Hello,

We make sewer inspection equipment and sell it from our catalogue to water utilities and survey contractors. Our customers now have large pipes to survey, and we need a tethered, wheeled camera crawler for them, about 150 a year. This is a premium product: getting it back out matters more than its price.

It works in round pipes of 900 to 1000 mm. The operator must be able to put the lens on the centreline while underway, follow a joint all the way round without turning back, look square at the wall, and measure cracks in a full HD zoom picture. It brings its own light and shows the view behind when backing out. A standard 512 Hz locator must find it from the street.

It should drive at 20 m/min, pull 180 N on the level, and climb a 20 degree slope and stay there if the power fails. It straddles silt ridges 120 mm high and 200 mm wide, and must not strand on its belly at a ledge.

Two people carry it, so 45 kg at most. It is lowered level through a 1000 x 600 mm opening on two hooks of 10 mm steel. Either lifting point must bear 400 N.

Expect sewage, grit and knocks, -10 to 50 °C, IP68 and 10 m of water.

Our reel gives 48 V and up to 245 W at the crawler, through 200 m of 7 mm six-core tether. Its keyed plug fits an M20 x 1.5 bulkhead socket. A dead crawler is pulled back by the tether, with up to 600 N.

We have mills, lathes, saws, welding, a paint booth and an assembly room. Our suppliers do castings, forgings, sheet metal, extrusions, plastic and rubber moulding, printing, gear cutting, heat treatment, plating and circuit boards.

Regards,
Product manager

## Design

## What the pipe and the slope ask

With the wheels on the wall at a distance x from the middle, the lens must stand √(R² − x²) above the wheels' lowest line. My wheels touch between x = 206 and 237 mm. A 900 mm pipe then asks 382 to 400 mm, and a 1000 mm pipe 440 to 456 mm.

I design for 38 kg, or 373 N. On 20 degrees that is 373 x sin 20° = 128 N, or 127.6 x 0.14 / 2 = 8.9 N m a side on 280 mm wheels. Ten metres of water are 0.98 bar.

## Keeping the belly above the silt

| Question | Chosen | Alternative | Why it loses |
|---|---|---|---|
| Ground clearance | Body axles at 230 mm, four gear cases that drop the drive 90 mm to 280 mm wheels | Same wheels straight on the body | Keel at 140 − 34 = 106 mm, under the 120 mm ridge |
| | | 460 mm wheels straight on the body | 230 / 140 = 1.6 times the wheel torque for the same pull |
| Drive | One motor a side, geared to both wheels | A motor at each wheel | Four brakes and four wet leads; a lifted wheel's motor is lost to the pull |
| Lens height | Parallelogram lift | Vertical slide | Its rods draw grit past their seals into the body; pivots only turn |
| Head rotation | Slip ring | Cable that twists | Has to turn back |

The lowest parts between the gear cases are two small driven wheels on the middle axles, 163 mm up. The cases leave 226 mm between them. If the crawler grounds on a ledge, these wheels touch before the keel at 196 mm. They turn the same way as the large wheels, at 72 % of their surface speed.

## From two motors to four wheels

Two 35 mm gearmotors lie side by side in a 74 mm bay. The ratio is 125 (planetary head) x 2 (bevel pair) x 1.5 (gear case) = 375, so 10,700 rpm becomes 28.5 rpm, or 25 m/min.

The planetary head is rated at 5.7 N m. Through seven gear meshes at 98 % each, 5.7 x 3 x 0.87 gives 15 N m a side, and 2 x 15 / 0.14 = 214 N of pull, less the drag of the shaft seals.

- **Bevel pair.** The hardest-worked mesh: 676 N at mid-face on 7 mm gives about 300 MPa at the tooth root, so it is hardened gear steel.
- **Side gears.** Three 33-tooth idlers link neighbouring axles. If one wheel takes all the torque, its 22-tooth axle sees 11.4 / 0.0165 = 690 N, or about 130 MPa.
- **Drive shafts.** Each floats in two square sockets, so a gear case needn't line up exactly with its axle.
- **Wheel axle.** The whole weight on the tip of one wheel's paddles, 76 mm outside the start of the keyway, gives 373 x 76 / 642 = 44 MPa.
- **Brakes.** 0.03 N m x 375 = 11.3 N m a side before friction helps, against 8.9. They have their own supply core, which the motors can't feed, so they close when it is cut.

In a 900 mm pipe the wall rises at 27 degrees under the tyres. Cross paddles therefore reach 31 mm from the tyre's middle, 12 mm past its band.

## Raising the lens

Links of 240 mm swing 58 degrees and lift the lens from 348 to 552 mm. Counting 3.5 kg at their ends, the lift needs 3.5 x 9.81 x 0.24 = 8.2 N m of its rated 12; a gas spring carries part of that. A worm with a lead angle of 4.8 degrees holds the pose. A disc-spring clutch slips at 2 x 0.13 x 6500 N x 15 mm = 25 N m when the head is struck.

## A head that never unwinds

A fork turns endlessly on a fixed spindle, with a 12-way slip ring inside. Its motor walks an 18-tooth pinion round a fixed 96-tooth gear, at 29 degrees a second. The camera tilts 110 degrees each way, which a flat harness coiled round the trunnion can follow; its flexing life is to be tested. Two lasers 63 mm apart give the scale in the picture.

## Keeping water out

Body, fork and camera housing hold dry gas at 0.85 bar, so at 10 m only 0.13 bar presses inward at the filling temperature (15 K colder adds 0.1), and a reading that falls by more than the cooling explains shows a leak. At the surface the gas lifts the lid with 36,500 mm² x 0.085 = 3.1 kN, or 155 N on each of 20 M4 screws. Gear cases and arched lamp are closed at room pressure and bear the full 0.98 bar. All 19 shaft seals are twin-lip, for 3 bar each way.

## Knocks, hooks and the tether

The guard is a 12 mm solid bar. A 200 N side knock on its nose gives 200 x 259 / 2 = 25.9 N m a leg, or 153 MPa. People will carry the crawler by it: the full weight gives 285 MPa, which annealed 304 won't stand, so the bar is bright drawn; the yield point ordered must lie above that.

The tether's 600 N goes to a tube bail and bypasses the plug. It acts 49.5 mm below the sockets: 99 MPa there, and 130 MPa in the middle of the bar. If the tether's grip slides to the end of the straight, one leg takes 489 N, which is 161 MPa at its socket.

## What each family is made of

At 150 a year a die for each housing doesn't pay, and wrought stock has no pores to leak. The tyres, 600 large and 300 small a year, do earn moulds.

| Pieces | Material | Process and what it asks |
|---|---|---|
| Body, lid, side covers, lowering grips, gear cases, lift base, carrier, fork, lamps, camera housing | 6061-T6 | Milled, anodised; pockets with cutter radii |
| Tractor axles, case pinions, wheel axles | Stainless 420 | Turned, hardened, ground where seals run; teeth hobbed on tractor axles and pinions |
| Side idlers, case idlers, axle gears | 16MnCr5 | Hobbed, case-hardened |
| Worm, clutch hub | 42CrMo4 | Turned; the worm is hardened |
| Wheel hubs, spokes, hoops, cross members | S235 | Wheels welded, then hubs reamed and broached; members milled; zinc and paint |
| Tyres | EPDM | Moulded onto the wheel |
| Links; gear cover, motor plate | 304; 5052-H32 | Laser-cut, flat |
| Guard, bail | 304 | Bent bar and tube |
| Lamp and camera gaskets | Silicone | Cut from sheet |
| Board plate | Acetal | Laser-cut, threads tapped |

Motors, bevel gears, worm wheel, bearings, seals, gas spring, slip ring, cameras, sonde, modem and connectors are bought.

## Leads

Leads that run aft pass over a sheet cover above the bevel gears. Two cables leave the lid through glands behind the lift and slide in clips between the upper links. 

## Putting it together, and taking it apart

Axles, idlers and side covers go on first, then the motors on their dowelled mount, the boards, and the lid with the finished lift drive. Links, lamp and head follow. Each gear case is closed and leak-tested on the bench, then slid over its drive shaft.

A wheel comes off with one M8 screw, a gear case with four M5. The head unplugs after two lock screws and a vent screw.

## Against the brief

| Target | Verdict |
|---|---|
| 1000 x 600 mm opening | Met: 861 x 494 mm |
| Level on two hooks | Eyes planned over the centre of mass; balance to be tested. On a flat grip the right eye would have only 11 mm to the gas spring behind it for a 10 mm hook, and a hook caught only by its tip can let go. Both grips therefore carry their eyes 16 mm further out, over the middle wheels, which leaves 27 mm at any height of the lift. Before release they must be tested with the hooks |
| Reel's plug | Thread met: six-pole M20 x 1.5 socket. To ask the buyer: the plug's key and contacts, and whether the reel can feed the brakes' core and switch it for towing |
| 45 kg | Met: 38 kg |
| Lens centred, 900 to 1000 mm pipe | Met: 348 to 552 mm for 382 to 456 |
| Silt ridge 120 x 200 mm | Met: 163 mm high, 226 mm wide |
| Ledges | To be tested |
| 20 m/min | Met: 25 at the motors' rated speed |
| 180 N pull | Drive gives 214 N before seal drag; that drag, and grip of 180 / 373 = 0.48 on slime, to be tested |
| 20 degrees, climbing | 86 N left for seal drag and the tether; grip to be tested |
| 20 degrees, power off | Brakes met: 11.3 against 8.9 N m; grip to be tested |
| All-round and square view | Movement met: endless, and 110 degrees each way. Near the invert each leg of the guard hides a strip of wall, until the lift is moved. A question for the buyer: may a joint be finished with a second look from there? |
| HD zoom, rear view | Bought 1080p camera with 10x zoom, and a rear camera; pictures over slip ring and 200 m of tether, and the view past plug and sonde, to be tested |
| Crack measuring | To be tested: both laser dots must stay in the picture, which limits the zoom |
| Found from the street at 512 Hz | Bought sonde; its reach through pipe and soil to be tested. It sends only while there is 12 V, so a dead crawler falls silent: it needs a battery, which isn't in the model yet |
| Light | To be tested |
| 245 W | Met in steady work: motors 182 + 12 V side 47 + brakes 5 = 234 W. Peaks would ask 288 W for the motors and 62 W for the 12 V side, 350 W in all. The drive board therefore measures its intake and slows the wheels to hold it to 240 W, which makes 245 W with the brakes. Peak torque then comes only at reduced speed, with (240 − 62) / 288 = 62 % of the full voltage on the motors |
| IP68, 10 m, -10 to 50 °C | To be tested |
| Sewage, grit, knocks | To be tested on seals, glass and paint. EPDM swells in oil; if the tyres suffer, NBR must replace it |
| 400 N a lifting point | Met: 64 MPa over the eye, and 400 x 16 / 183 = 35 MPa in the grip's foot; 6061-T6 yields at about 275. Its two M4 screws take 400 x 18.5 / 4 / 2 = 925 N each, of 1,800 at yield even in soft 304 |
| 600 N tether pull | Met for a pull along the pipe: 161 MPa at worst; soft 304 yields at about 205. A pull slanting up also bends the legs over 87.5 mm: to be worked out. The bought cable grip is rated at 600 N, with nothing to spare; its maker must state the breaking load |
| Cost | Not costed |

Weak spots still open:

- The drive's short peak of 22 N m a side asks about 8.4 N m of a 5.7 N m gearhead and 440 MPa of the bevels, so the controller must keep it brief; the gearhead's maker must confirm it, or the 3 A peak comes down.
- The camera housing runs an estimated 19 K over still air at full light; its face LEDs dim from 55 °C, so from 36 °C air. The light left at 50 °C, and the zoom camera's own heat, must be worked out.
- If the brake cores in the tether break, a dead crawler is dragged on locked tyres. At a grip of 1 that takes 373 N of the 600 on the level; the buyer must say if that will do, or the brakes need a second release.
- The gear cases' inner screws need a ball-end driver held 15 degrees off their axes; to be tried on the first build.

design.py (build123d, millimetres) builds the pieces and their assembly, and ends with product, the parts list, where each made piece names the folder of its shop programs. Its other words: bodies: what moves as one, the first standing still; joins: how the copies of a body hold; joints: a tree, each at 0 in the pose drawn; stops: copies that meet at the end of a range; loops: pins that close a linkage; couples: gears, screws, belts and cables; rolls: how it runs on the floor; cables: drawn only; order: each copy with the way it comes from, and how far; show: about six seconds of the product at work; along: threaded on before the wire is fixed; yearly: how many are made in a year; spec: the ratings, loads, sizes and flows of such a product; drives: what moves each axis; tools: tool points with their payload; tolerances: datums, sizes and fits that matter, by piece. Part 1 of 5:

FILE: design.py
"""Tethered pipe inspection crawler: a six-wheel tractor with lift and camera head, in a carriage for large pipes."""

import functools
from math import acos, atan, atan2, cos, degrees, hypot, pi, radians, sin, sqrt, tan

from build123d import *

# The robot faces -y; its left side is +x. A turned piece is listed as steps: (diameter, z at which it ends), and on a cone the diameter that it ends with.


def polar(radius, angle):
    return radius * cos(radians(angle)), radius * sin(radians(angle))


def circle_of(diameter, count, start=0):
    return [polar(diameter / 2, start + 360 * k / count) for k in range(count)]


def pair(*points):
    return [(s * x, y) for x, y in points for s in (1, -1)]


def four(*points):
    return [(s * x, t * y) for x, y in points for t in (1, -1) for s in (1, -1)]


# Screws, seals and fits
PITCH = {2: 0.4, 2.5: 0.45, 3: 0.5, 4: 0.7, 5: 0.8, 6: 1, 8: 1.25, 12: 1.5, 16: 1.5, 20: 1.5}
CLEARANCE = {2: 2.4, 2.5: 2.9, 3: 3.4, 4: 4.5, 5: 5.5, 6: 6.6}
HEAD = {2: (3.8, 2), 2.5: (4.5, 2.5), 3: (5.5, 3), 4: (7, 4), 5: (8.5, 5), 6: (10, 6), 8: (13, 8)}
COUNTERBORE = {2.5: (5, 2.7), 3: (6, 3.2), 4: (7.5, 4.2), 6: (11, 6.5)}
GROOVE = {1.5: (2.1, 1.15), 2: (2.7, 1.5)}  # O-ring cord: width and depth of its groove
BEARINGS = {6001: (12, 28, 8), 6801: (12, 21, 5), 6804: (20, 32, 7), 6805: (25, 37, 7), 6901: (12, 24, 6), 6903: (17, 30, 7)}
LEAD_IN = 0.5
EDGE_BREAK = 0.3  # milled onto the square edges of body, lid, side covers and cross members, and left out of their solids
SLIP, TIGHT, PRESS = 0.04, 0.01, 0.03  # off the shaft in a sliding fit, on it in a tight one, and on a drawn needle cup
SHIM, END_PLAY = 0.3, 0.1  # shim rings behind the bearings of axles and worm, picked in steps of 0.05 to leave that play at most
DOWEL_TRAVEL = 1  # of the second dowel of a pair in its slot
GASKET, GASKET_RECESS, GASKET_PLAY = 1, 0.8, 0.15  # each gasket lies in a recess, and its face plate closes metal to metal
LAMP_BAND, FACE_BAND = 2.5, 2  # width of the gaskets
SQUARE, SQUARE_PLAY = 9, 0.07  # drive square of the tractor's axles and the lift shaft
SEAL_W = 7  # twin-lip shaft seals
GLAND = 12  # M12 x 1.5 cable glands

# Wheels
WHEEL_D, WHEEL_X = 280, 206
BAND_INSIDE_R, BAND_R, BAND_W, BAND_EDGE = 96, 122, 38, 9
LUGS = 18
RIB_TOP, RIB_FOOT = (22, 9), (30, 15)  # length and width of a lug's rib
PADDLE_TOP, PADDLE_FOOT = 5, 10
PADDLE_LONG, PADDLE_SHORT, PADDLE_FOOT_R, PADDLE_TOP_R = 31, 16, 106, 137
WHISKER_D, WHISKER_L, WHISKER_R = 3, 10, 134
HOOP_R, HOOP_T, HOOP_W = 107, 4, 16
SPOKE_D, SPOKE_FOOT_R, SPOKE_L = 12, 13.5, 93.3
SPOKE_ANGLES = (45, 135, 225, 315)
HUB_X = 154
HUB_STEPS, HUB_FLATS = [(30, 8), (52, 12), (36, 64)], 30
WHEEL_SEAT, WHEEL_PLAY = 20, 0.06  # reamed and broached after welding, and the zinc takes 0.02; with a DIN 6885 key 6 x 6 and an M8 centre screw
WHEEL_TURNS = (200, 20, -20, 30)  # how each axle gear stands, in degrees that make whole teeth

# Gear cases: origin on the pinion's axis in the joint face, the wheel axle straight below it
DROP, REACH = 90, 37.5
CASE_X, CASE_HALF, CASE_R = 133, 14, 42
CASE_MODULE, PINION_TEETH, IDLER_TEETH, AXLE_TEETH = 1.5, 24, 35, 36
CASE_BACKLASH, GEAR_W = 0.08, 12
CASE_ANGLE = degrees(atan2(REACH, DROP))
CASE_L = CASE_MODULE * (PINION_TEETH / 2 + IDLER_TEETH + AXLE_TEETH / 2)
PINION_AT, IDLER_AT, AXLE_AT = (0, 0), (0, -CASE_MODULE * (PINION_TEETH + IDLER_TEETH) / 2), (0, -CASE_L)
GEAR_ROOM_R, GEAR_ROOM_DEPTH, CASE_SEAL_R, CASE_SCREW_R = 30, 7, 32.4, 37
CASE_SCREWS = [(0, CASE_SCREW_R), (0, -CASE_L - CASE_SCREW_R), *pair((CASE_SCREW_R, 0), (CASE_SCREW_R, -CASE_L / 2), (CASE_SCREW_R, -CASE_L))]
CASE_DOWELS = [(CASE_SCREW_R, -CASE_L / 4), (-CASE_SCREW_R, -CASE_L * 3 / 4)]
TEST_PORT, TEST_PORT_SINK = (0, -24), (9, 3.2)  # M4, for the leak test of the closed case
INPUT_BOSS, INPUT_NOSE, AXLE_BOSS, OUTER_RIB = (50, 30), (31, 35), (42, 20), 38  # diameter, height over the joint face
BLOCK_W, BLOCK_FROM, BLOCK_TO, BLOCK_H = 54, -54, -18, 24
PINION_FROM, SOCKET_DEPTH, SOCKET_CORNER = -34.5, 13, 0.6
PINION_STEPS = [(20 + TIGHT, -6.9), (23.5, -GEAR_W / 2), (CASE_MODULE * (PINION_TEETH + 2), GEAR_W / 2), (23.5, 6.9), (20 + TIGHT, 14)]
IDLER_FROM = -13
IDLER_STEPS = [(12, -6.9), (15.5, -GEAR_W / 2), (CASE_MODULE * (IDLER_TEETH + 2), GEAR_W / 2), (15.5, 6.9), (12, 13)]
AXLE_GEAR_FROM = -5.5
AXLE_GEAR_STEPS = [(CASE_MODULE * (AXLE_TEETH + 2), GEAR_W / 2), (28.5, 6.9)]
WHEEL_AXLE_FROM = -14
WHEEL_AXLE_STEPS = [(25, -6.9), (28.5, AXLE_GEAR_FROM), (25, HUB_X - CASE_X), (WHEEL_SEAT - WHEEL_PLAY, 84.5)]
GEAR_KEY, WHEEL_KEY = (6, 12, 0.7), (6, 40, 48)  # width, length, middle
KEY_SEAT = {5: (1.9, 1.2, 3), 6: (3.5, 2.8, 6)}  # DIN 6885, the 5 in its low form: depth in the shaft and in the hub, height of the key

# Tractor: origin amid the middle axles
AXLE_Z = WHEEL_D / 2 + DROP
AXLE_PITCH = 180
AXLES = [(k * AXLE_PITCH, 0) for k in (-1, 0, 1)]
BODY_W, BODY_L, BODY_TOP, BODY_SEAT, KEEL = 110, 476, 48, -26, -34
KEEL_L, KEEL_SLOPE = 320, 8
BAY_W, BAY_L, BAY_R, SHELF, WELL_L, FLOOR = 74, 444, 9, -11, 352, -22
TRAIN_X, TRAIN_GAP, SIDE_SEAL_OFFSET, LID_SEAL_OFFSET = 46, 0.75, 3, 3.5
LID_T, LID_SCREW_X, SCREW_PITCH = 8, 48.5, 57
LID_SCREWS = [*pair(*[(LID_SCREW_X, k * SCREW_PITCH) for k in range(-4, 5)]), (0, -232.5), (0, 232.5)]
COVER_T, COVER_TOP, COVER_CORNER, COVER_BEVEL, COVER_ROOM = 9, 60, 8, 3, 3
COVER_SHOULDER = [(BODY_L / 2, 38), (186, COVER_TOP)]
COVER_EDGE = COVER_SHOULDER + [(-x, y) for x, y in COVER_SHOULDER[::-1]]
COVER_SCREWS = pair(*[((k + 0.5) * SCREW_PITCH, 43.5) for k in range(4)], *[((k + 0.5) * SCREW_PITCH, -29) for k in range(3)], (214, -13))
COVER_DOWELS = pair((212, 34))
COVER_BOSS = [(52, 14), (44, 17), (34, 20)]
LUG_L, LUG_FROM, LUG_TO, LUG_BLEND = 35, 2, 27, 6.5  # each lug runs on into the boss of its axle
TUBE_SOCKET, TUBE_SCREW = 35, 20  # the screw's hole lies where under half of the bending is left
TUBE_D, TUBE_WALL, TUBE_BEND, TUBE_Z = 12, 2.5, 24, 16
TUBE_X = (BODY_W + COVER_BOSS[-1][1]) / 2  # each socket lies amid its lug's thickness, so that the guard bends before the cover gives
TUBE_SCREW_ROOM = 6.5  # a flute in the cover over each lug takes the screw's head, as wide as a DIN 974 counterbore for M3
GUARD_L = 294  # to the middle of the round nose, which stands ahead of all that the camera sweeps
GUARD_LEG = GUARD_L - TUBE_X
TUBE_SCREWS = pair((BODY_L / 2 - TUBE_SCREW, TUBE_X - BODY_W / 2))
BAIL_LEG, BAIL_DROP, BAIL_ANGLE = 73, 70, 45
GRIP_T, GRIP_W, GRIP_H, GRIP_EYE, GRIP_Y, GRIP_Z = 5, 44, 57, (26, 12, 37), -37, 53  # the eyes stand over the centre of mass
GRIP_BEND, GRIP_OUT = 12, 16  # from that height over its screws each grip leads out over the middle wheel, so that a hook clears the gas spring
GRIP_SCREWS = pair((14, 0))
CROSS_Y, CROSS_H, CROSS_BAR, CROSS_PAD, CROSS_FLANGE = 202, 23, 22, (76, 34), 6
CROSS_L = 2 * (CASE_X - BLOCK_H)
CROSS_SCREWS, CROSS_DOWELS = four((26, 8)), pair((33, 0))
FLANGE_SCREWS, FLANGE_DOWELS = four((20.5, 6)), pair((6, 0))  # the heads face inward; a ball-end driver reaches each from below, 15 degrees off its axis
BLOCK_AT = (CROSS_Y - AXLE_PITCH, BODY_SEAT - CROSS_H / 2)

# Tractor drive
TRAIN_MODULE, TRAIN_TEETH, TRAIN_W, TRAIN_BACKLASH = 1.5, (22, 33), 11, 0.12  # teeth on each axle, and on each of the three idlers between two axles
TRAIN_STEP = TRAIN_MODULE * TRAIN_TEETH[1]
TRAIN_RISE = sqrt((TRAIN_MODULE * sum(TRAIN_TEETH) / 2) ** 2 - (AXLE_PITCH / 2 - TRAIN_STEP) ** 2)
TRAIN = [(AXLE_PITCH / 2 + k * TRAIN_STEP, TRAIN_RISE) for k in (-1, 0, 1)]
NEEDLE_CUP, TRAIN_PIN, TRAIN_PIN_SEAT, TRAIN_PIN_VENT, TRAIN_PIN_REST = (12, 16, 10), (12, 24), 8, 8, (12.1, 7.3)  # HK1210 on an ISO 8734 pin
SIDE_IDLER_FROM, SIDE_IDLER_STEPS = 0.2, [(21, 0.5, 23), (TRAIN_MODULE * (TRAIN_TEETH[1] + 2), 0.5 + TRAIN_W), (23, 0.8 + TRAIN_W, 21)]  # it floats by 0.4
AXLE_X, AXLE_D, AXLE_WAY, AXLE_SEAL_D, AXLE_TEETH_FROM, COVER_BEARING = 38, 17, 28, 26, 8.5, 21.2
COVER_SEAT = COVER_BEARING + BEARINGS[6903][2] + SHIM  # the floor of the cover's seat, from that of the body's
JOURNAL_D = AXLE_D + TIGHT
AXLE_STEPS = [(JOURNAL_D, SHIM + BEARINGS[6903][2]), (20, AXLE_TEETH_FROM), (TRAIN_MODULE * (TRAIN_TEETH[0] + 2), AXLE_TEETH_FROM + TRAIN_W), (20, COVER_BEARING - END_PLAY)]
END_AXLE_STEPS, END_SOCKET = [*AXLE_STEPS, (JOURNAL_D, 35.2), (JOURNAL_D, 37, 16)], 10  # the cones lead the seals on
MIDDLE_AXLE_FROM, MIDDLE_AXLE_STEPS, MIDDLE_SQUARE = -11, [(12, 0), *AXLE_STEPS, (JOURNAL_D, 38.5), (JOURNAL_D, 42, 15), (12, 54.5)], 12.5
SHAFT_X, SHAFT_D, SHAFT_L, SHAFT_SQUARE, SHAFT_PLAY = 75.3, 12, 22.9, 9.5, 0.2  # the drive shafts rock in both sockets, and take up 0.7 mm between axle and pinion
BEVEL_MODULE, BEVEL_TEETH, BEVEL_FACE = 1.25, (16, 32), 7
BEVEL_WHEEL_PIN, BEVEL_PINION_PIN = 15.5, 25
MOTOR_X, MOTOR_Y, MOTOR_D, MOTOR_L, MOTOR_PILOT = 18, 38, 35, 125, 22
MOTOR_SCREWS = circle_of(28, 4, 45)
MOTOR_SHIM = 0.5  # picked in steps of 0.05: it sets the bevel pinion, as the middle axle's two shims set the bevel wheel
MOUNT_FACE = MOTOR_Y - MOTOR_SHIM
MOUNT_T, MOUNT_TOP, TONGUE_W, TONGUE_END, TONGUE_T = 8, 22, 14, -24, 9
STEADY_W, STEADY_Y, STEADY_TOP, STEADY_BUSH = 47.6, 3, 7, 9  # the wall that carries the tips of the motor shafts
STEADY_KEYHOLES = pair((MOTOR_X + MOTOR_SCREWS[2][0], MOTOR_SCREWS[2][1]))
MOUNT_SCREWS, STEADY_SCREW, MOUNT_DOWELS = [(0, -8), (0, 24)], (0, STEADY_Y + MOUNT_T / 2), [(0, 16), (0, -18)]
GEAR_COVER_W, GEAR_COVER_L, GEAR_COVER_T, GEAR_COVER_R = BAY_W - 0.6, 61, 1.5, 2  # it keeps the leads out of the bevel gears
GEAR_COVER_FROM, GEAR_COVER_SCREWS = -22, pair((22.5, MOUNT_FACE - MOUNT_T / 2))
OVER_GEARS = MOUNT_TOP + GEAR_COVER_T + 2.5  # the height of the lowest leads

# Middle wheels
SMALL_X, SMALL_HUB_D, SMALL_HUB_W, SMALL_RECESS, SMALL_WEB = 80, 90, 26, 70, 13
SMALL_D, SMALL_FROM, SMALL_TO, SMALL_SHOULDER, SMALL_LIP = 134, -2, 29, 22, 84
SMALL_GROOVES, SMALL_GROOVE_W, SMALL_GROOVE_DEPTH, SMALL_CROWN = 26, 6, 5, 6

# Electronics bay and rear wall
PLATE_Y, PLATE_W, PLATE_L, PLATE_T, STANDOFF, BOARD_T = -100, 68, 140, 8, 18, 1.6
PLATE_SCREWS, BOARD_SCREWS = [(21, -50), (21, 50)], four((29.5, 65))
MODEM_AT, MODEM, MODEM_SINK = (-4.5, -31), (37, 58, 13), 3.5
MODEM_SCREWS = [(13, 25), (-13, -25)]
SOCKET_AT, REAR_CAMERA_AT, SONDE_AT, VALVE_AT = (0, 8), (-20, 30), (20, 30), (0, 200)
LID_GLANDS = pair((26.5, 95))
HEAT_POST_AT, HEAT_POST, HEAT_PAD = (0, 27), (24, 16, 3), 1.5  # a post of the body's floor takes the converter's heat from the drive board
HEAT_POST_TOP = FLOOR + PLATE_T + STANDOFF - 0.8 * HEAT_PAD
RESISTOR_Y, RESISTOR, RESISTOR_EAR, RESISTOR_SCREWS = 202, (38, 25, 12), 2, pair((15, 0))  # SOT-227
DRIVE_PLUGS = {"supply": (0, 62), "left motor": (16, 62), "right motor": (-16, 62), "left encoder": (29, 22), "right encoder": (-29, 22),
               "lift": (-29, -24), "potentiometer": (-29, 4), "head": (-17.75, -50), "arched lamp": (28, -48), "twin lamp": (15, -63), "modem": (-8, -63),
               "sonde": (29, -35), "brake resistor": (-16, 14), "brake pair": (23.5, -13)}

# Twin lamp: origin on the body's front face, level with the windows
TWIN_Z, TWIN_W, TWIN_H, TWIN_R, TWIN_DEPTH = 51, 91, 46, 7, 57
NOSE_W, NOSE_BOTTOM, NOSE_T, NOSE_EDGE = 61, -65, 11, 3
NOSE_CENTRE, NOSE_RUN_OUT = NOSE_BOTTOM + NOSE_W / 2, 3  # the rounded edge runs out short of the lamp
TWIN_WINDOWS, TWIN_WINDOW_D, TWIN_ROOM_D, TWIN_NECK, TWIN_ROOM_DEPTH = pair((23, 0)), 33, 34, 20, 13
TWIN_SCREWS = [*four((39.5, 17)), (0, 17), (0, -17)]
TWIN_LEDS = circle_of(17, 3, 90)
TWIN_MOUNTS, TWIN_WIRE, TWIN_SEAL_R = pair((23, -11.5)), (14.5, -11), 5.2
LAMP_FACE_T, PANE_T, PANE_LAP, WINDOW_BEVEL = 4, 2, 1.5, 1.7

# Lift: origin on the shaft of the lower links
LIFT_Y, LIFT_Z, LINK_L, LINK_W, LINK_T, LINK_X, LIFT_RANGE = 30, 314, 240, 22, 5, 31.2, 58
UPPER_PIVOT, SPRING_FOOT, SPRING_X = (20, 34), (-24, -17), 45.3
UPPER_ROD_AT, LOWER_ROD_AT, ROD_D, CLIP_HEIGHT, CLIP_EYE, CLIPS = 170, 140, 12, 11, 6, (22, -12)
LINK_TAIL, LIFT_STOP_ARM, LIFT_STOP_PIN, LIFT_STOP_SEAT = 32, 30, (8, 18), 11.5  # at the top of the range the tails of the upper links meet two pins
LIFT_STOP = tuple(map(sum, zip(UPPER_PIVOT, polar(LIFT_STOP_ARM, -LIFT_RANGE), polar((LINK_W + LIFT_STOP_PIN[0]) / 2, -LIFT_RANGE - 90))))
LIFT_W, LIFT_FRONT, LIFT_BACK, LIFT_TOP, LIFT_CORNER = 60, -37, 38, 60.5, 12
LIFT_BOTTOM = AXLE_Z + BODY_TOP + LID_T - LIFT_Z
WHEEL_BAY_W, WHEEL_BAY = 30, [(51, 15.5), (39, 25)]  # length and ceiling of its two steps
LIFT_SEAL, LIFT_SCREWS, LIFT_WIRE, LID_WIRE = (51.5, 58, 8), pair((20, -13), (20, 20)), (-12.2, 19.3), (-8, -17)
WORM_MODULE, WORM_TEETH, WORM_PITCH_D, WORM_L, WORM_BACKLASH = 1.5, 30, 18, 20, 0.12
WORM_LEAD = pi * WORM_MODULE
WORM_ANGLE = degrees(atan(WORM_MODULE / WORM_PITCH_D))
WORM_Z = (WORM_PITCH_D + WORM_MODULE * WORM_TEETH) / 2
WORM_FROM, WORM_BEARING, WORM_SEAT, WORM_RELIEF, WORM_SOCKET, WORM_SLOT = -28, 20, BEARINGS[6001][1], 24, (6, 10), (2.1, 3.5)
WORM_STEPS = [(12, -WORM_BEARING), (16, -17), (13.5, -WORM_L / 2), (WORM_PITCH_D + 2 * WORM_MODULE, WORM_L / 2), (13.5, 17), (16, WORM_BEARING), (12, 32)]
WORM_WHEEL_D, WORM_WHEEL_W = 48.5, 12
# Slip clutch: the wheel turns on its hub at 25 N m, which is 2 faces x 0.13 x 6500 N x 15 mm
CLUTCH_END, CLUTCH_SEAT, CLUTCH_D, CLUTCH_FLATS, CLUTCH_PLATE_T, CLUTCH_PITCH = 14.7, 20, 38, 18, 2, 1
CLUTCH_STEPS = [(CLUTCH_SEAT - SLIP, -9.6), (CLUTCH_D, -WORM_WHEEL_W / 2), (CLUTCH_SEAT - SLIP, WORM_WHEEL_W / 2 + CLUTCH_PLATE_T), (18.6, 9.5), (CLUTCH_SEAT, CLUTCH_END)]
CLUTCH_FLATS_FROM, CLUTCH_NUT = WORM_WHEEL_W / 2 - 0.5, (27, 4)
DISC_SPRING, DISC_FITTED = (40, 20.4, 2.25), 2.5  # DIN 2093 A 40, 3.15 high when free
LIFT_SHAFT_D, LIFT_SHAFT_END, LIFT_KEY, LIFT_BUSH, LIFT_SEAL_D, LIFT_CONE = 14, LINK_X + LINK_T - 0.1, (5, 25, 0), (18, 8), 24, (13, 1.5)
CLUTCH_KEY_PLAY = 0.05  # DIN 6885 sliding seat, D10: the keyed shaft is pushed through the hub inside the base
LIFT_FLANGE, LIFT_BUSH_FROM = (22, 2), CLUTCH_END + 0.2  # each bush stops on its flange, clear of the clutch hub
LIFT_FLANGE_ROOM, LIFT_FLANGE_SEAT = LIFT_FLANGE[0] + 0.5, LIFT_BUSH_FROM + LIFT_BUSH[1] - LIFT_FLANGE[1]
LIFT_SHAFT_STEPS = [(12, -LINK_X), (LIFT_CONE[0], LIFT_CONE[1] - LINK_X, LIFT_SHAFT_D - SLIP), (LIFT_SHAFT_D - SLIP, LINK_X - LIFT_CONE[1]),
                    (LIFT_SHAFT_D - SLIP, LINK_X, LIFT_CONE[0]), (12, LIFT_SHAFT_END)]
LIFT_MOTOR_SCREWS, CAP_SCREWS, CAN_SCREWS = circle_of(17, 4), circle_of(36, 4, 45), circle_of(51, 4, 45)
CAP_END = WORM_FROM - SHIM - END_PLAY - LIFT_FRONT
CAP_FROM, CAP_STEPS, CAP_BORE, CAP_GROOVE = -4, [(44, 0), (WORM_SEAT - SLIP, CAP_END)], [(0, 7), (WORM_RELIEF, CAP_END)], (25, 2)
CAN_STEPS, CAN_BORE, CAN_SEAL_D = [(58, 5), (44, 96)], [(40, 92), (0, 96)], 43.5
PIN_HEAD, PIN_D, PIN_HEX = (13, 4), 8 - SLIP, (5, 3)
EYE_W = 8
PIN_END = SPRING_X + EYE_W / 2 + 0.2
PINS = {"pivot": (6.4, 9), "link": (PIN_END - LINK_X - LINK_T, 14), "base": (PIN_END - LIFT_W / 2, 9)}  # shoulder, thread

# Head carrier: origin on the head's axis in the front face
CARRIER_Y, HEAD_Z = -270, 348
CARRIER_SIDE = [(0, 32), (0, -34), (38, -34), (48, -56), (76, -56), (92, -12), (92, 8), (60, 32)]
CARRIER_GAP, CARRIER_WEB, BUFFERS = 32, 48, pair((23, 62))
CARRIER_PIVOTS = [(LIFT_Y + y - LINK_L - CARRIER_Y, LIFT_Z + z - HEAD_Z) for y, z in ((0, 0), UPPER_PIVOT)]
SPIGOT_D, SPIGOT_L, LOCK_AT, PLUG_D = 40, 24, 5.5, 16
COLLAR_D, COLLAR_L, COLLAR_CONE = 42, 10, 30  # the lock screws lie in a wider mouth, whose holes the O-rings pass untouched
PLUG_LUG = (6, 9, 3)  # the lug that clocks plug and socket in their seats: width, radius to the middle of its end, depth
GUIDE_AT, GUIDE_PIN, GUIDE_SEAT, GUIDE_HOLE = (0, -13), (4, 20), 9, (4.2, 11)  # the pin clocks the spindle 4.5 mm before the plug meets its socket
VENT_D, VENT_THREAD = 1.5, 6.5  # opened to plug the head in or pull it out

# Arched lamp: origin on the head's axis in the carrier's front face
ARCH_CENTRE, ARCH_R, ARCH_T, NECK_D = (24, -18), 60, 17, 50
ARCH_FOOT = [(90, -61), (52, -48), (44, -40)]
ARCH_LEDS = [((52, 17), 17), ((65, -8), 23), ((64, -33), 17)]  # place and window
ARCH_SCREWS = pair(*[(ARCH_CENTRE[0] + x, ARCH_CENTRE[1] + y) for x, y in (polar(55.5, a) for a in (70, 35, -5, -33))], (50.5, -23), (20, 23))
ARCH_MOUNTS, ARCH_GLAND, ARCH_ROOM, ARCH_CHANNEL, ARCH_BRIDGE = pair((23, -24)), (40, 23), 9, 6, (20, 33)

# Fork: z runs forward from the carrier's front face
FORK_W, FORK_H, FORK_R, FORK_FROM, FORK_TO, FORK_COVER_T = 66, 84, 6, 41, 103, 4
TILT_AT, TILT_RANGE = 165, 110
CHAMBER, CHAMBER_FLOOR, FORK_SEAL_OFFSET = (55, 75, 20), 80, 2.1
FORK_SCREWS, FORK_POSTS, FORK_WIRE = four((27.5, 36.5)), four((15, 26)), 98
SPINDLE_STEPS = [(SPIGOT_D - SLIP, 0.3 - COLLAR_L), (COLLAR_D - SLIP, 0), (NECK_D, FORK_FROM - 2), (25, CHAMBER_FLOOR + 3)]
SLEEVE = (25 + SLIP, 28, 12)  # the hard track of the fork's seal
SPINDLE_BORE, SPINDLE_GROOVES, SPINDLE_SCREWS = [(PLUG_D, 14 - SPIGOT_L), (12.5, CHAMBER_FLOOR + 3)], [(36.7, -21.7), (36.7, -16.7)], circle_of(19, 4, 45)
HEAD_MODULE, HEAD_PINION_TEETH, ROLL_TEETH, TILT_TEETH, HEAD_BACKLASH, HEAD_PINION_W = 0.5, 18, 96, 82, 0.08, 3
SMALL_SHAFT, SMALL_FLAT = 3, 1  # diameter of the small gearmotors' shafts, and their flat from the axis
ROLL_MOTOR_Y = HEAD_MODULE * (ROLL_TEETH + HEAD_PINION_TEETH) / 2
TILT_MOTOR_Y = -HEAD_MODULE * (TILT_TEETH + HEAD_PINION_TEETH) / 2
ROLL_GEAR_STEPS, ROLL_GEAR_BORE = [(28.5, 3.8), (HEAD_MODULE * (ROLL_TEETH + 2), 7.5)], [(25, 3.6), (8, 7.5)]
SMALL_MOTOR_D, SMALL_MOTOR_L, SMALL_PILOT, SMALL_MOTOR_SCREWS, ROLL_WIRE = 16, 36, 5, pair((5, 0)), (-7.5, 33)
SMALL_MOTOR_ROOM, MOTOR_PLATE_T, POST_L, SPACER_L = SMALL_MOTOR_D + 0.5, 2, 10, 14.9
MOTOR_PLATE_DOWELS = pair((21.5, 10))  # they set the rotation's mesh
# The gear stands 0.5 off the spindle's end and clamps sleeve, inner rings and inner spacer. Both spacers are faced to one length, so the balls bear none of it
INNER_SPACER_STEPS = [(28.5, 3), (32.4, SPACER_L - 3), (28.5, SPACER_L)]  # the collar keeps it near the middle until the spindle comes
FORK_SHOULDER = SPINDLE_STEPS[-2][1] + SLEEVE[2]
SPACER_FROM = FORK_SHOULDER + BEARINGS[6805][2]
ROLL_GEAR_AT = SPACER_FROM + SPACER_L + BEARINGS[6805][2]
FORK_SEAL_D, FORK_WEB_BORE = 35, 31  # seal and bearing stop on a web, each from its own side
HOME_AT, MAGNET = (-6, -17), (4, 3)  # a magnet in the fixed gear and a Hall switch over it mark the upright pose
HEAD_PLUGS = {"slip ring": (0, -11), "rotation motor": (0, 23), "camera": (-20, 0)}

# Cheeks: origin on the tilt axis in the inner face, x runs to the rear
CHEEK_T, CHEEK_NOSE_R, CHEEK_HORN, CHEEK_FLARE = 14, 29, 39, (45, 66)
CHEEK_L, CHEEK_R, CHEEK_CROWN, CHEEK_CROWN_AT = TILT_AT - FORK_FROM, 52, 22, -9
CHEEK_SCREWS, CHEEK_SINK = [(x, s * y) for x, y in ((90, 25), (104, 25), (118, 25), (118, 8)) for s in (1, -1)], 3
CHEEK_DOWELS = [(91, 0), (111, 0)]
WIRE_WAY, STOP_R, STOP_PIN = (6, 10), 20, 4

# Camera housing: origin on the tilt axis, z runs forward
CAMERA_W, CAMERA_H, CAMERA_R, FACE_AT, FACE_T, FACE_EDGE = 64, 86, 24, 30, 8, 3
CAMERA_ROOM, CAMERA_STEP, CAMERA_WELL, CAMERA_FLOOR = (46, 76, 8), -9, (46, 46, 5.5), -26
WINDOW_D, APERTURE_D, RING_BORE, WINDOW_DEPTH, WINDOW_SEAL_D = 39, 30, 33, 5.5, 34.5
RING_PITCH, RING_THREAD_DEPTH, RING_T, RING_HOLES, RING_HOLE = 0.5, 4.5, 2, pair((17.8, 0)), 1.2  # M39 x 0.5, with two holes for a pin spanner
BIG_LEDS, SMALL_LEDS = four((19, 27)), four((7.5, 35), (15, 35), (8, 25), (21, 14))
FACE_SCREWS, LASERS, LED_BOARD_SCREWS = four((27, 21.5)), [(0, 31.5), (0, -31.5)], [(0, 23.5), (0, -23.5)]
TILT_GEAR_FROM = 19.2
TRUNNION_TRACK, TRUNNION_SEAT, TRUNNION_TIP = 36, 37.5, 11  # where the round ends, and where and how thin the cone that leads the seal's lips on
TRUNNION_STEPS = [(14.5, CAMERA_ROOM[0] / 2), (12, TRUNNION_TRACK), (12, TRUNNION_SEAT, TRUNNION_TIP), (TRUNNION_TIP, 42.5)]
TILT_GEAR_STEPS = [(HEAD_MODULE * (TILT_TEETH + 2), 22.4), *TRUNNION_STEPS]
MAGNET_HOLDER = (8, 4)  # brass keeps the gear's steel off the magnet's poles: about 60 mT at the sensor
TILT_FLANGE, TILT_SEAL = (23, 1.1), (12, 24, 4)  # each bearing stops on its flange, and the seal on the bearing
TRUNNION_FROM, TRUNNION_BORE, TRUNNION_PLAY = 17, [(4, 29), (5, TRUNNION_STEPS[-1][1])], 0.2  # the grommet stops on the step
TRUNNION_LUG, BAND_SLOT = 3.2, (2, 4.5)  # from what radius the lug runs on into the cheek's channel; the slot by which the cores leave
COIL_X, COIL_R, COIL_ANGLE, COIL_T = -19.5, (10.5, 15.5), 780, 0.9  # the harness is coiled like a clock spring beside the zoom camera
COIL_CLIP_AT, COIL_CLIP = (19.5, 8), (6, 6)
CAMERA_PADS, CAMERA_PAD, CAMERA_PAD_T = [(0, 9), (0, -9)], (28, 11, 1), 2.5  # they lead the zoom camera's heat into the housing, either side of the gas way
BLOCK_CAMERA, CHASSIS_T, CHASSIS_X, CHASSIS_TO, CHASSIS_FOOT_T, CHASSIS_SINK = 32, 2, 16.5, 14, 3, (4.5, 0.5)
CHASSIS_TOE, CHASSIS_SHIFT = (0, -30.8), 1.3  # inner corner of the lower foot; how far the chassis drops out of mesh
CHASSIS_SCREWS, TOE_SCREWS, CAMERA_SCREWS = pair((9, 29)), [(4, -35.4), (12, -35.4)], [(-9, 10), (5, 10)]
TILT_SENSOR_D, SENSOR_WAY, CAMERA_VALVE = 8, (2, 1.2), (10, 0.5)  # groove for the sensor's lead; spot face of the fill valve
FACE_PLUGS = {"harness": (-19, 0), "camera": (-11.5, 19.5), "tilt motor": (-11.5, -19.5), "tilt sensor": (10, -19.5), "upper laser": (-8, 30), "lower laser": (-8, -30)}

UP, DOWN = (Align.CENTER, Align.CENTER, Align.MIN), (Align.CENTER, Align.CENTER, Align.MAX)


# ---------------------------------------------------------------- features that many pieces share


def top(z):
    return Plane.XY.offset(z)


def bottom(z):
    return Plane((0, 0, z), (1, 0, 0), (0, 0, -1))


def flank(s, x):
    """The face that looks along s * X; its own y is Z."""
    return Plane((s * x, 0, 0), (0, s, 0), (s, 0, 0))


def front(y):
    """The face that looks along -Y; its own x and y are X and Z."""
    return Plane.XZ.offset(-y)


def back(y):
    return Plane((0, y, 0), (-1, 0, 0), (0, 1, 0))


def moved_by(points, at):
    return [(x + at[0], y + at[1]) for x, y in points]


def flipped(points):
    """The same places on a bottom face."""
    return [(x, -y) for x, y in points]


def mirrored(points, s=-1):
    return [(s * x, y) for x, y in points]


def sink(plane, points, d, depth, lead=0):
    """Round holes from a face, with a lead-in chamfer."""
    with Locations(plane), Locations(*points):
        Cylinder(d / 2, depth, align=DOWN, mode=Mode.SUBTRACT)
        if lead:
            Cone(d / 2, d / 2 + lead, lead, align=DOWN, mode=Mode.SUBTRACT)


def tapped(plane, points, m, depth):
    """Blind threads, drilled two pitches deeper."""
    sink(plane, points, m, depth)
    sink(plane, points, m - PITCH[m], depth + 2 * PITCH[m])


def reamed(plane, points, d, depth):
    """Blind dowel holes, drilled 1 mm deeper."""
    sink(plane, points, d, depth)
    sink(plane, points, d - 0.2, depth + 1)


def hole_and_slot(plane, points, d, depth):
    """The seats of a pair of dowels: a reamed hole, and a slot that points at it."""
    (x, y), (u, v) = points
    reamed(plane, points[:1], d, depth)
    slot = Pos(u, v) * Rot(0, 0, degrees(atan2(v - y, u - x))) * track_outline((-DOWEL_TRAVEL / 2, 0), (DOWEL_TRAVEL / 2, 0), (d + SLIP) / 2)
    pocket(plane, slot, depth)


def counterbored(plane, points, m, through):
    sink(plane, points, CLEARANCE[m], through)
    sink(plane, points, *COUNTERBORE[m])


def boss(plane, points, d, height):
    with Locations(plane), Locations(*points):
        Cylinder(d / 2, height, align=UP)


def seal_groove(plane, path, cord):
    """An O-ring's groove along the outline of a sketch."""
    width, depth = GROOVE[cord]
    line = path.face().outer_wire()
    band = Face(line.offset_2d(width / 2), [line.offset_2d(-width / 2)])
    extrude(plane * band, amount=depth, dir=-plane.z_dir, mode=Mode.SUBTRACT)


def corners(steps, start, edge, inside=False):
    """The (radius, z) outline of a row of steps, with its standing edges chamfered."""
    sign, line = -1 if inside else 1, []
    stands = lambda d, other: d > 0 and (other is None or sign * (d - other) > 2 * edge)
    for k, (d, end, *cone) in enumerate(steps):
        if cone:
            line += [(d / 2, start), (cone[0] / 2, end)]
            start = end
            continue
        before, after = steps[k - 1][::2][-1] if k else None, steps[k + 1][0] if k + 1 < len(steps) else None
        r, cut = d / 2, min(edge, (end - start) / 3)
        line += [(r - sign * cut, start), (r, start + cut)] if cut and stands(d, before) else [(r, start)]
        line += [(r, end - cut), (r - sign * cut, end)] if cut and stands(d, after) else [(r, end)]
        start = end
    return list(dict.fromkeys(line))


def turned(steps, start=0, bore=None, edge=LEAD_IN):
    """Revolves a row of steps, and of bores, about Z."""
    inner = corners(bore or [(0, steps[-1][1])], start, edge, inside=True)
    outline = [(r, 0, z) for r, z in corners(steps, start, edge) + inner[::-1]]
    revolve(Face(Wire.make_polygon(outline)), Axis.Z)


def ring_groove(d, start, width):
    with Locations(top(start)):
        add(Solid.make_cylinder(d, width) - Solid.make_cylinder(d / 2, width), mode=Mode.SUBTRACT)


def key_seat(shaft, width, length, middle):
    """A closed keyway on the +X side of a shaft."""
    with BuildSketch(flank(1, shaft / 2)) as seat, Locations((0, middle)):
        SlotOverall(length, width, rotation=90)
    extrude(seat.sketch, amount=-KEY_SEAT[width][0], mode=Mode.SUBTRACT)


def keyway(bore, width, play=0):
    Box(bore / 2 + KEY_SEAT[width][1], width + play, 400, align=(Align.MIN, Align.CENTER, Align.CENTER), mode=Mode.SUBTRACT)


def drive_square(start, length, play=SQUARE_PLAY):
    with BuildSketch(top(start)) as waste:
        Circle(SQUARE)
        Rectangle(SQUARE - play, SQUARE - play, mode=Mode.SUBTRACT)
    extrude(waste.sketch, amount=length, mode=Mode.SUBTRACT)


def half_tooth(module, teeth, backlash, r):
    """Half the angle that a 20 degree involute tooth spans at radius r."""
    pressure, pitch = radians(20), module * teeth / 2
    roll = acos(min(pitch * cos(pressure) / r, 1))
    return degrees((pi * module / 2 - backlash) / (2 * pitch) + tan(pressure) - pressure - tan(roll) + roll)


def gear_outline(module, teeth, backlash):
    """A spur gear's face, with a tooth on +X."""
    pitch = module * teeth / 2
    root, tip = pitch - 1.25 * module, pitch + module
    foot, step, edges = max(root, pitch * cos(radians(20))), 360 / teeth, []
    at = lambda r, k, side: (*polar(r, k * step + side * half_tooth(module, teeth, backlash, r)), 0)
    for k in range(teeth):
        for s in (-1, 1):
            edges.append(Edge.make_three_point_arc(at(foot, k, s), at((foot + tip) / 2, k, s), at(tip, k, s)))
            edges += [Edge.make_line(at(root, k, s), at(foot, k, s))] if foot > root else []
        edges.append(Edge.make_three_point_arc(at(tip, k, -1), at(tip, k, 0), at(tip, k, 1)))
        edges.append(Edge.make_three_point_arc(at(root, k, 1), at(root, k + 0.5, 0), at(root, k + 1, -1)))
    return Face(Wire(edges))


def cut_teeth(module, teeth, backlash, start, end):
    """Cuts the gaps into a turned blank."""
    waste = Face(Wire.make_circle(module * (teeth / 2 + 3)), [gear_outline(module, teeth, backlash).outer_wire()])
    extrude(top(start) * waste, amount=end - start, dir=(0, 0, 1), mode=Mode.SUBTRACT)


def rounded_outline(width, height, radius, grow=0):
    with BuildSketch() as outline:
        RectangleRounded(width + 2 * grow, height + 2 * grow, radius + grow)
    return outline.sketch


def track_outline(a, b, radius):
    """Two half circles about a and b, joined by straights."""
    with BuildSketch() as outline:
        SlotCenterPoint(((a[0] + b[0]) / 2, (a[1] + b[1]) / 2), b, 2 * radius)
    return outline.sketch


def round_outline(d):
    with BuildSketch() as outline:
        Circle(d / 2)
    return outline.sketch


def raise_from(plane, outline, height):
    extrude(plane * outline, amount=height, dir=plane.z_dir)


def pocket(plane, outline, depth):
    extrude(plane * outline, amount=depth, dir=-plane.z_dir, mode=Mode.SUBTRACT)


def rim_at(builder, z):
    """The outer edges of the level faces at z."""
    return [e for f in builder.faces().filter_by(Plane.XY) if abs(f.center().Z - z) < 1e-3 for e in f.outer_wire().edges()]


# ---------------------------------------------------------------- wheels


def make_wheel_hub():
    with BuildPart() as hub:
        turned(HUB_STEPS, bore=[(WHEEL_SEAT, HUB_STEPS[-1][1])])
        keyway(WHEEL_SEAT, WHEEL_KEY[0])
        with Locations(top(HUB_STEPS[1][1])), PolarLocations(HUB_FLATS, len(SPOKE_ANGLES), SPOKE_ANGLES[0]):
            Box(HUB_FLATS, HUB_FLATS, HUB_STEPS[-1][1], align=UP, mode=Mode.SUBTRACT)
        for angle in SPOKE_ANGLES:
            seat = Plane((*polar(SPOKE_FOOT_R + 3, angle), WHEEL_X - HUB_X), z_dir=(*polar(1, angle), 0))
            sink(seat, [(0, 0)], SPOKE_D + 0.2, 3)
    return hub.part


def make_spoke():
    with BuildPart() as spoke:
        Cylinder(SPOKE_D / 2, SPOKE_L, align=UP)
    return spoke.part


def make_hoop():
    with BuildPart() as hoop:
        Cylinder(HOOP_R + HOOP_T, HOOP_W)
        Cylinder(HOOP_R, HOOP_W, mode=Mode.SUBTRACT)
    return hoop.part


def spoke_places():
    return [Rot(0, 0, angle) * Pos(SPOKE_FOOT_R, 0, 0) * Rot(0, 90, 0) for angle in SPOKE_ANGLES]


def tyre_lug(s):
    """A rib along the tread, crossed by a paddle whose long end, on side s, carries the stub of a mould vent."""
    with BuildPart() as lug:
        with BuildSketch(flank(1, BAND_R - 3)):
            Rectangle(*RIB_FOOT)
        with BuildSketch(flank(1, WHEEL_D / 2)):
            Rectangle(*RIB_TOP)
        loft(ruled=True)
        Cylinder(WHEEL_D / 2, BAND_W, mode=Mode.INTERSECT)
        for r, thick, long, short in ((PADDLE_FOOT_R, PADDLE_FOOT, PADDLE_LONG - 4, PADDLE_SHORT + 4), (PADDLE_TOP_R, PADDLE_TOP, PADDLE_LONG, PADDLE_SHORT)):
            with BuildSketch(flank(1, r)), Locations((0, s * (long - short) / 2)):
                Rectangle(thick, long + short)
        loft(ruled=True)
        with Locations(Pos(WHISKER_R, 0, s * (PADDLE_LONG - 1)) * Rot(90 - 90 * s, 0, 0)):
            Cone(WHISKER_D / 2, WHISKER_D / 3, WHISKER_L + 1, align=UP)
    return lug.part


@functools.cache
def tyre_skin():
    with BuildPart() as tyre:
        with BuildSketch(Plane.XZ), Locations(((BAND_INSIDE_R + BAND_R) / 2, 0)):
            RectangleRounded(BAND_R - BAND_INSIDE_R, BAND_W, BAND_EDGE)
        revolve(axis=Axis.Z)
        for s, start in ((-1, 0), (1, 360 / LUGS)):
            lug = tyre_lug(s)
            with PolarLocations(0, LUGS // 2, start):
                add(lug)
    return tyre.part


def make_tyre():
    steel = [make_hoop(), *[place * make_spoke() for place in spoke_places()]]
    with BuildPart() as tyre:
        add(tyre_skin())
        add(steel, mode=Mode.SUBTRACT)
    return tyre.part


def make_middle_hub():
    with BuildPart() as hub:
        turned([(SMALL_HUB_D, SMALL_HUB_W)], bore=[(SQUARE, SMALL_WEB), (SMALL_RECESS, SMALL_HUB_W)])
        Box(SQUARE, SQUARE, SMALL_WEB, align=UP, mode=Mode.SUBTRACT)
    return hub.part


def middle_tyre_section(under):
    """Half the tyre's section, so far under the tread."""
    r, z = SMALL_D / 2 - under, SMALL_TO - under / 2
    with BuildSketch(Plane.XZ) as section:
        Polygon((SMALL_LIP / 2, SMALL_FROM), (r, SMALL_FROM), (r, z), (SMALL_LIP / 2, z), align=None)
        fillet(section.vertices().group_by(Axis.X)[-1].sort_by(Axis.Y)[-1], SMALL_SHOULDER - under)
    return section.sketch


@functools.cache
def middle_tyre_skin():
    with BuildPart() as tyre:
        revolve(middle_tyre_section(0), Axis.Z)
        with Locations(top(SMALL_CROWN)), PolarLocations(SMALL_D / 2, SMALL_GROOVES):
            Box(2 * (SMALL_SHOULDER - SMALL_GROOVE_DEPTH), SMALL_GROOVE_W, SMALL_TO, align=UP, mode=Mode.SUBTRACT)
        revolve(middle_tyre_section(SMALL_GROOVE_DEPTH), Axis.Z)
    return tyre.part


def make_middle_tyre():
    with BuildPart() as hub:
        turned([(SMALL_HUB_D, SMALL_HUB_W)])
    with BuildPart() as tyre:
        add(middle_tyre_skin())
        add(hub.part, mode=Mode.SUBTRACT)
    return tyre.part


# ---------------------------------------------------------------- gear cases


def case_outline(radius):
    return track_outline(PINION_AT, AXLE_AT, radius)


def block_place(hand):
    """The middle of the cross member's seat on an inner case half, standing level."""
    return Rot(0, 0, -hand * CASE_ANGLE) * Pos(hand * BLOCK_AT[0], BLOCK_AT[1])


def on_block(hand, points):
    return [tuple((block_place(hand) * Pos(*p)).position)[:2] for p in points]


def bearing_seat(plane, points, number, relief, below, sunk=0, lead=0):
    """A seat against whose shoulder only the outer ring stands; below it a relief or, with a lead-in, the seat of a lip seal."""
    _, outside, width = BEARINGS[number]
    sink(plane, points, outside, sunk + width, LEAD_IN)
    sink(plane.offset(-sunk - width), points, relief, below, lead)


def make_inner_case(hand):
    with BuildSketch() as pad:
        with Locations(Rot(0, 0, -hand * CASE_ANGLE) * Pos(hand * BLOCK_AT[0], (BLOCK_FROM + BLOCK_TO) / 2)):
            RectangleRounded(BLOCK_W, BLOCK_TO - BLOCK_FROM, 3)
        Circle(INPUT_BOSS[0] / 2)
        fillet([v for v in pad.vertices() if abs(hypot(v.X, v.Y) - INPUT_BOSS[0] / 2) < 1e-3 and v.Y < -1], 4.5)
    with BuildPart() as case:
        raise_from(top(-CASE_HALF), case_outline(CASE_R), CASE_HALF)
        chamfer(rim_at(case, -CASE_HALF), 1)
        raise_from(top(-BLOCK_H), pad.sketch, BLOCK_H - CASE_HALF)
        for at, (d, height) in ((PINION_AT, INPUT_BOSS), (PINION_AT, INPUT_NOSE), (AXLE_AT, AXLE_BOSS)):
            boss(top(-height), [at], d, height - CASE_HALF)
        pocket(top(0), case_outline(GEAR_ROOM_R), GEAR_ROOM_DEPTH)
        seal_groove(top(0), case_outline(CASE_SEAL_R), 2)
        floor = top(-GEAR_ROOM_DEPTH)
        bearing_seat(floor, [PINION_AT], 6804, 28, 19, lead=LEAD_IN)
        sink(floor, [PINION_AT], 21, INPUT_NOSE[1])
        bearing_seat(floor, [IDLER_AT], 6901, 20, 1)
        bearing_seat(floor, [AXLE_AT], 6805, 33, 1)
        tapped(top(0), CASE_SCREWS, 4, 9)
        reamed(top(0), CASE_DOWELS, 4, 6)
        tapped(bottom(-BLOCK_H), flipped(on_block(hand, FLANGE_SCREWS)), 5, 11.5)
        hole_and_slot(bottom(-BLOCK_H), flipped(on_block(hand, FLANGE_DOWELS)), 6, 6.5)
    return case.part


def make_inner_case_left():
    return make_inner_case(1)


def make_inner_case_right():
    return make_inner_case(-1)


def make_outer_case():
    with BuildPart() as case:
        raise_from(top(0), case_outline(CASE_R), CASE_HALF)
        chamfer(rim_at(case, CASE_HALF), 1)
        raise_from(top(CASE_HALF), track_outline(PINION_AT, IDLER_AT, OUTER_RIB / 2), AXLE_BOSS[1] - CASE_HALF)
        boss(top(CASE_HALF), [AXLE_AT], AXLE_BOSS[0], AXLE_BOSS[1] - CASE_HALF)
        chamfer(rim_at(case, AXLE_BOSS[1]), 1)
        pocket(top(GEAR_ROOM_DEPTH), case_outline(GEAR_ROOM_R), GEAR_ROOM_DEPTH)
        floor = bottom(GEAR_ROOM_DEPTH)
        bearing_seat(floor, [PINION_AT], 6804, 28, 1)
        bearing_seat(floor, flipped([IDLER_AT]), 6901, 20, 1)
        bearing_seat(floor, flipped([AXLE_AT]), 6805, 33, 4.5, lead=LEAD_IN)
        sink(top(AXLE_BOSS[1]), [TEST_PORT], 4, AXLE_BOSS[1])
        sink(top(AXLE_BOSS[1]), [TEST_PORT], *TEST_PORT_SINK)
        sink(floor, flipped([AXLE_AT]), 26, AXLE_BOSS[1])
        sink(top(CASE_HALF), CASE_SCREWS, CLEARANCE[4], CASE_HALF)
        sink(top(CASE_HALF), CASE_SCREWS, COUNTERBORE[4][0], 5)
        hole_and_slot(bottom(0), flipped(CASE_DOWELS), 4, 6.5)
    return case.part


def make_case_pinion():
    with BuildPart() as pinion:
        turned(PINION_STEPS, PINION_FROM, bore=[(SQUARE, PINION_FROM + SOCKET_DEPTH + 3), (0, PINION_STEPS[-1][1])])
        cut_teeth(CASE_MODULE, PINION_TEETH, CASE_BACKLASH, -GEAR_W / 2, GEAR_W / 2)
        pocket(bottom(PINION_FROM), rounded_outline(SQUARE, SQUARE, SOCKET_CORNER), SOCKET_DEPTH)
    return pinion.part

def make_idler():
    with BuildPart() as idler:
        turned(IDLER_STEPS, IDLER_FROM)
        cut_teeth(CASE_MODULE, IDLER_TEETH, CASE_BACKLASH, -GEAR_W / 2, GEAR_W / 2)
    return idler.part


def make_axle_gear():
    with BuildPart() as gear:
        turned(AXLE_GEAR_STEPS, AXLE_GEAR_FROM, bore=[(25, AXLE_GEAR_STEPS[-1][1])])
        cut_teeth(CASE_MODULE, AXLE_TEETH, CASE_BACKLASH, AXLE_GEAR_FROM, GEAR_W / 2)
        keyway(25, GEAR_KEY[0])
    return gear.part


def make_wheel_axle():
    with BuildPart() as axle:
        turned(WHEEL_AXLE_STEPS, WHEEL_AXLE_FROM)
        key_seat(25, *GEAR_KEY)
        key_seat(WHEEL_SEAT, *WHEEL_KEY)
        tapped(top(WHEEL_AXLE_STEPS[-1][1]), [(0, 0)], 8, 19)
    return axle.part


def make_cross_member():
    with BuildPart() as member:
        with BuildSketch() as plan:
            Rectangle(CROSS_L, CROSS_BAR)
            RectangleRounded(*CROSS_PAD, 1)
            with Locations(*pair(((CROSS_L - CROSS_FLANGE) / 2, 0))):
                Rectangle(CROSS_FLANGE, BLOCK_W)
            roots = [v for v in plan.vertices() if abs(abs(v.Y) - CROSS_BAR / 2) < 1e-3]
            fillet(roots, 4.5)
        extrude(amount=CROSS_H / 2, both=True)
        counterbored(bottom(-CROSS_H / 2), CROSS_SCREWS, 6, CROSS_H)
        reamed(top(CROSS_H / 2), CROSS_DOWELS, 6, 10)
        for s in (1, -1):
            sink(flank(s, CROSS_L / 2), FLANGE_SCREWS, CLEARANCE[5], CROSS_FLANGE)
            sink(flank(s, CROSS_L / 2), FLANGE_DOWELS, 6, 10.5)
    return member.part


# ---------------------------------------------------------------- tractor


def keel_line():
    """The lower edge of the body and the side covers, from one end to the other."""
    half = [(BODY_L / 2, BODY_SEAT), (KEEL_L / 2 + KEEL_SLOPE, BODY_SEAT), (KEEL_L / 2, KEEL)]
    return mirrored(half) + half[::-1]


def train_outline(grow=0):
    """The room of one side's gears."""
    radius = SIDE_IDLER_STEPS[1][0] / 2 + TRAIN_GAP
    corner = radius - TRAIN_RISE
    return Pos(0, TRAIN_RISE) * rounded_outline(2 * (AXLE_PITCH + corner), 2 * radius, corner, grow)


def lid_seal_path():
    return rounded_outline(BAY_W, BAY_L, BAY_R, LID_SEAL_OFFSET)


def make_body():
    with BuildPart() as body:
        with BuildSketch(Plane.YZ) as side_view:
            Polygon(*keel_line(), (BODY_L / 2, BODY_TOP), (-BODY_L / 2, BODY_TOP), align=None)
            fillet([v for v in side_view.vertices() if KEEL_L / 2 - 1 < abs(v.X) < BODY_L / 2 - 1], 9)
        extrude(amount=BODY_W / 2, both=True)
        pocket(top(BODY_TOP), rounded_outline(BAY_W, BAY_L, BAY_R), BODY_TOP - SHELF)
        pocket(top(SHELF), rounded_outline(BAY_W, WELL_L, BAY_R), SHELF - FLOOR)
        raise_from(top(FLOOR), Pos(0, PLATE_Y) * Pos(*HEAT_POST_AT) * rounded_outline(*HEAT_POST), HEAT_POST_TOP - FLOOR)
        tapped(top(SHELF), moved_by(RESISTOR_SCREWS, (0, RESISTOR_Y)), 4, 8.2)
        seal_groove(top(BODY_TOP), lid_seal_path(), 2)
        tapped(top(BODY_TOP), LID_SCREWS, 4, 9.5)
        tapped(top(FLOOR), [*MOUNT_SCREWS, STEADY_SCREW, *moved_by(PLATE_SCREWS, (0, PLATE_Y))], 4, 8.2)
        reamed(top(FLOOR), MOUNT_DOWELS, 4, 7)
        for s in (1, -1):
            wall = flank(s, BODY_W / 2)
            pocket(wall, train_outline(), BODY_W / 2 - TRAIN_X)
            seal_groove(wall, train_outline(SIDE_SEAL_OFFSET), 2)
            bearing_seat(flank(s, TRAIN_X), AXLES, 6903, AXLE_WAY, 2, TRAIN_X - AXLE_X - BEARINGS[6903][2])
            sink(flank(s, TRAIN_X), pair(*TRAIN), TRAIN_PIN[0], TRAIN_PIN_SEAT, LEAD_IN)
            sink(flank(s, TRAIN_X), pair(*TRAIN), TRAIN_PIN_VENT, TRAIN_X - BAY_W / 2)
            tapped(wall, COVER_SCREWS, 4, 8.5)
            reamed(wall, COVER_DOWELS, 4, 7)
            tapped(bottom(BODY_SEAT), moved_by(CROSS_SCREWS, (0, s * CROSS_Y)), 6, 10)
            hole_and_slot(bottom(BODY_SEAT), moved_by(CROSS_DOWELS, (0, s * CROSS_Y)), 6, 6.5)
        end_wall = (BODY_L - BAY_L) / 2
        tapped(front(-BODY_L / 2), moved_by(TWIN_MOUNTS, (0, TWIN_Z)), 4, 9.5)
        sink(front(-BODY_L / 2), moved_by([TWIN_WIRE], (0, TWIN_Z)), 5, end_wall)
        sink(back(BODY_L / 2), mirrored([SOCKET_AT]), 20, end_wall)  # M20 x 1.5 for the tether socket
        sink(back(BODY_L / 2), mirrored([REAR_CAMERA_AT, SONDE_AT]), 16, end_wall)  # M16 x 1.5
    return body.part


def make_lid():
    with BuildPart() as lid:
        Box(BODY_W - 0.4, BODY_L, LID_T, align=UP)
        chamfer(rim_at(lid, LID_T), 1)
        counterbored(top(LID_T), LID_SCREWS, 4, LID_T)
        sink(top(LID_T), moved_by(LIFT_SCREWS, (0, LIFT_Y)), CLEARANCE[5], LID_T)
        sink(top(LID_T), moved_by([LID_WIRE], (0, LIFT_Y)), 14, LID_T, LEAD_IN)
        sink(top(LID_T), LID_GLANDS, GLAND, LID_T)
        sink(top(LID_T), [VALVE_AT], 5, LID_T)
    return lid.part


def boss_outline(d):
    """One step of a side cover's three bosses, with the lugs that blend into the outer two."""
    lug = [(AXLE_PITCH, LUG_FROM), (BODY_L / 2, LUG_FROM), (BODY_L / 2, LUG_TO), (BODY_L / 2 - LUG_L, LUG_TO)]
    with BuildSketch() as outline:
        with Locations(*AXLES):
            Circle(d / 2)
        Polygon(*lug, align=None)
        Polygon(*mirrored(lug)[::-1], align=None)
        fillet([v for v in outline.vertices() if v.Y > LUG_FROM / 2 and abs(hypot(abs(v.X) - AXLE_PITCH, v.Y) - d / 2) < 1e-3], LUG_BLEND)
    return outline.sketch


def make_side_cover():
    height = COVER_BOSS[-1][1]
    with BuildPart() as cover:
        with BuildSketch() as outline:
            Polygon(*keel_line(), *COVER_EDGE, align=None)
            fillet([v for v in outline.vertices() if v.Y < 0 and abs(v.X) < BODY_L / 2 - 1], 9)
            chamfer([v for v in outline.vertices() if v.Y < 0 and abs(v.X) > BODY_L / 2 - 1], COVER_CORNER)
        extrude(amount=COVER_T)
        chamfer([e for e in rim_at(cover, COVER_T) if e.center().Y > LUG_TO], COVER_BEVEL)
        for d, to in COVER_BOSS:
            raise_from(top(COVER_T), boss_outline(d), to - COVER_T)
        pocket(top(COVER_ROOM), train_outline(), COVER_ROOM)
        bearing_seat(bottom(COVER_ROOM), AXLES, 6903, AXLE_SEAL_D, SEAL_W, AXLE_X + COVER_BEARING + SHIM - BODY_W / 2 - COVER_ROOM, LEAD_IN)
        sink(top(height), AXLES, AXLE_D + 1, height)
        sink(bottom(0), flipped(pair(*TRAIN)), *TRAIN_PIN_REST)
        sink(bottom(COVER_ROOM), flipped(pair(*TRAIN)), TRAIN_PIN_REST[0], LEAD_IN, LEAD_IN)
        counterbored(top(COVER_T), COVER_SCREWS, 4, COVER_T)
        hole_and_slot(bottom(0), flipped(COVER_DOWELS), 4, 5.5)
        sink(top(COVER_T), pair(*moved_by(GRIP_SCREWS, (GRIP_Y, GRIP_Z))), 4, COVER_T)  # one cover serves both sides
        tube = TUBE_X - BODY_W / 2
        for s in (1, -1):
            sink(flank(s, BODY_L / 2), [(s * TUBE_Z, tube)], TUBE_D + 0.2, TUBE_SOCKET, LEAD_IN)
        sink(back(COVER_TOP), TUBE_SCREWS, TUBE_SCREW_ROOM, COVER_TOP - LUG_TO)
        sink(back(LUG_TO), TUBE_SCREWS, CLEARANCE[3], LUG_TO - TUBE_Z)
        sink(back(LUG_TO), TUBE_SCREWS, 3, LUG_TO - LUG_FROM + 2 * PITCH[3])  # the thread runs out in the cover's face, past the screw's tip
    return cover.part


def axle_teeth():
    cut_teeth(TRAIN_MODULE, TRAIN_TEETH[0], TRAIN_BACKLASH, AXLE_TEETH_FROM, AXLE_TEETH_FROM + TRAIN_W)


def make_end_axle():
    length = END_AXLE_STEPS[-1][1]
    with BuildPart() as axle:
        turned(END_AXLE_STEPS, bore=[(0, length - END_SOCKET - 3), (SQUARE, length)])
        axle_teeth()
        pocket(top(length), rounded_outline(SQUARE, SQUARE, SOCKET_CORNER), END_SOCKET)
    return axle.part
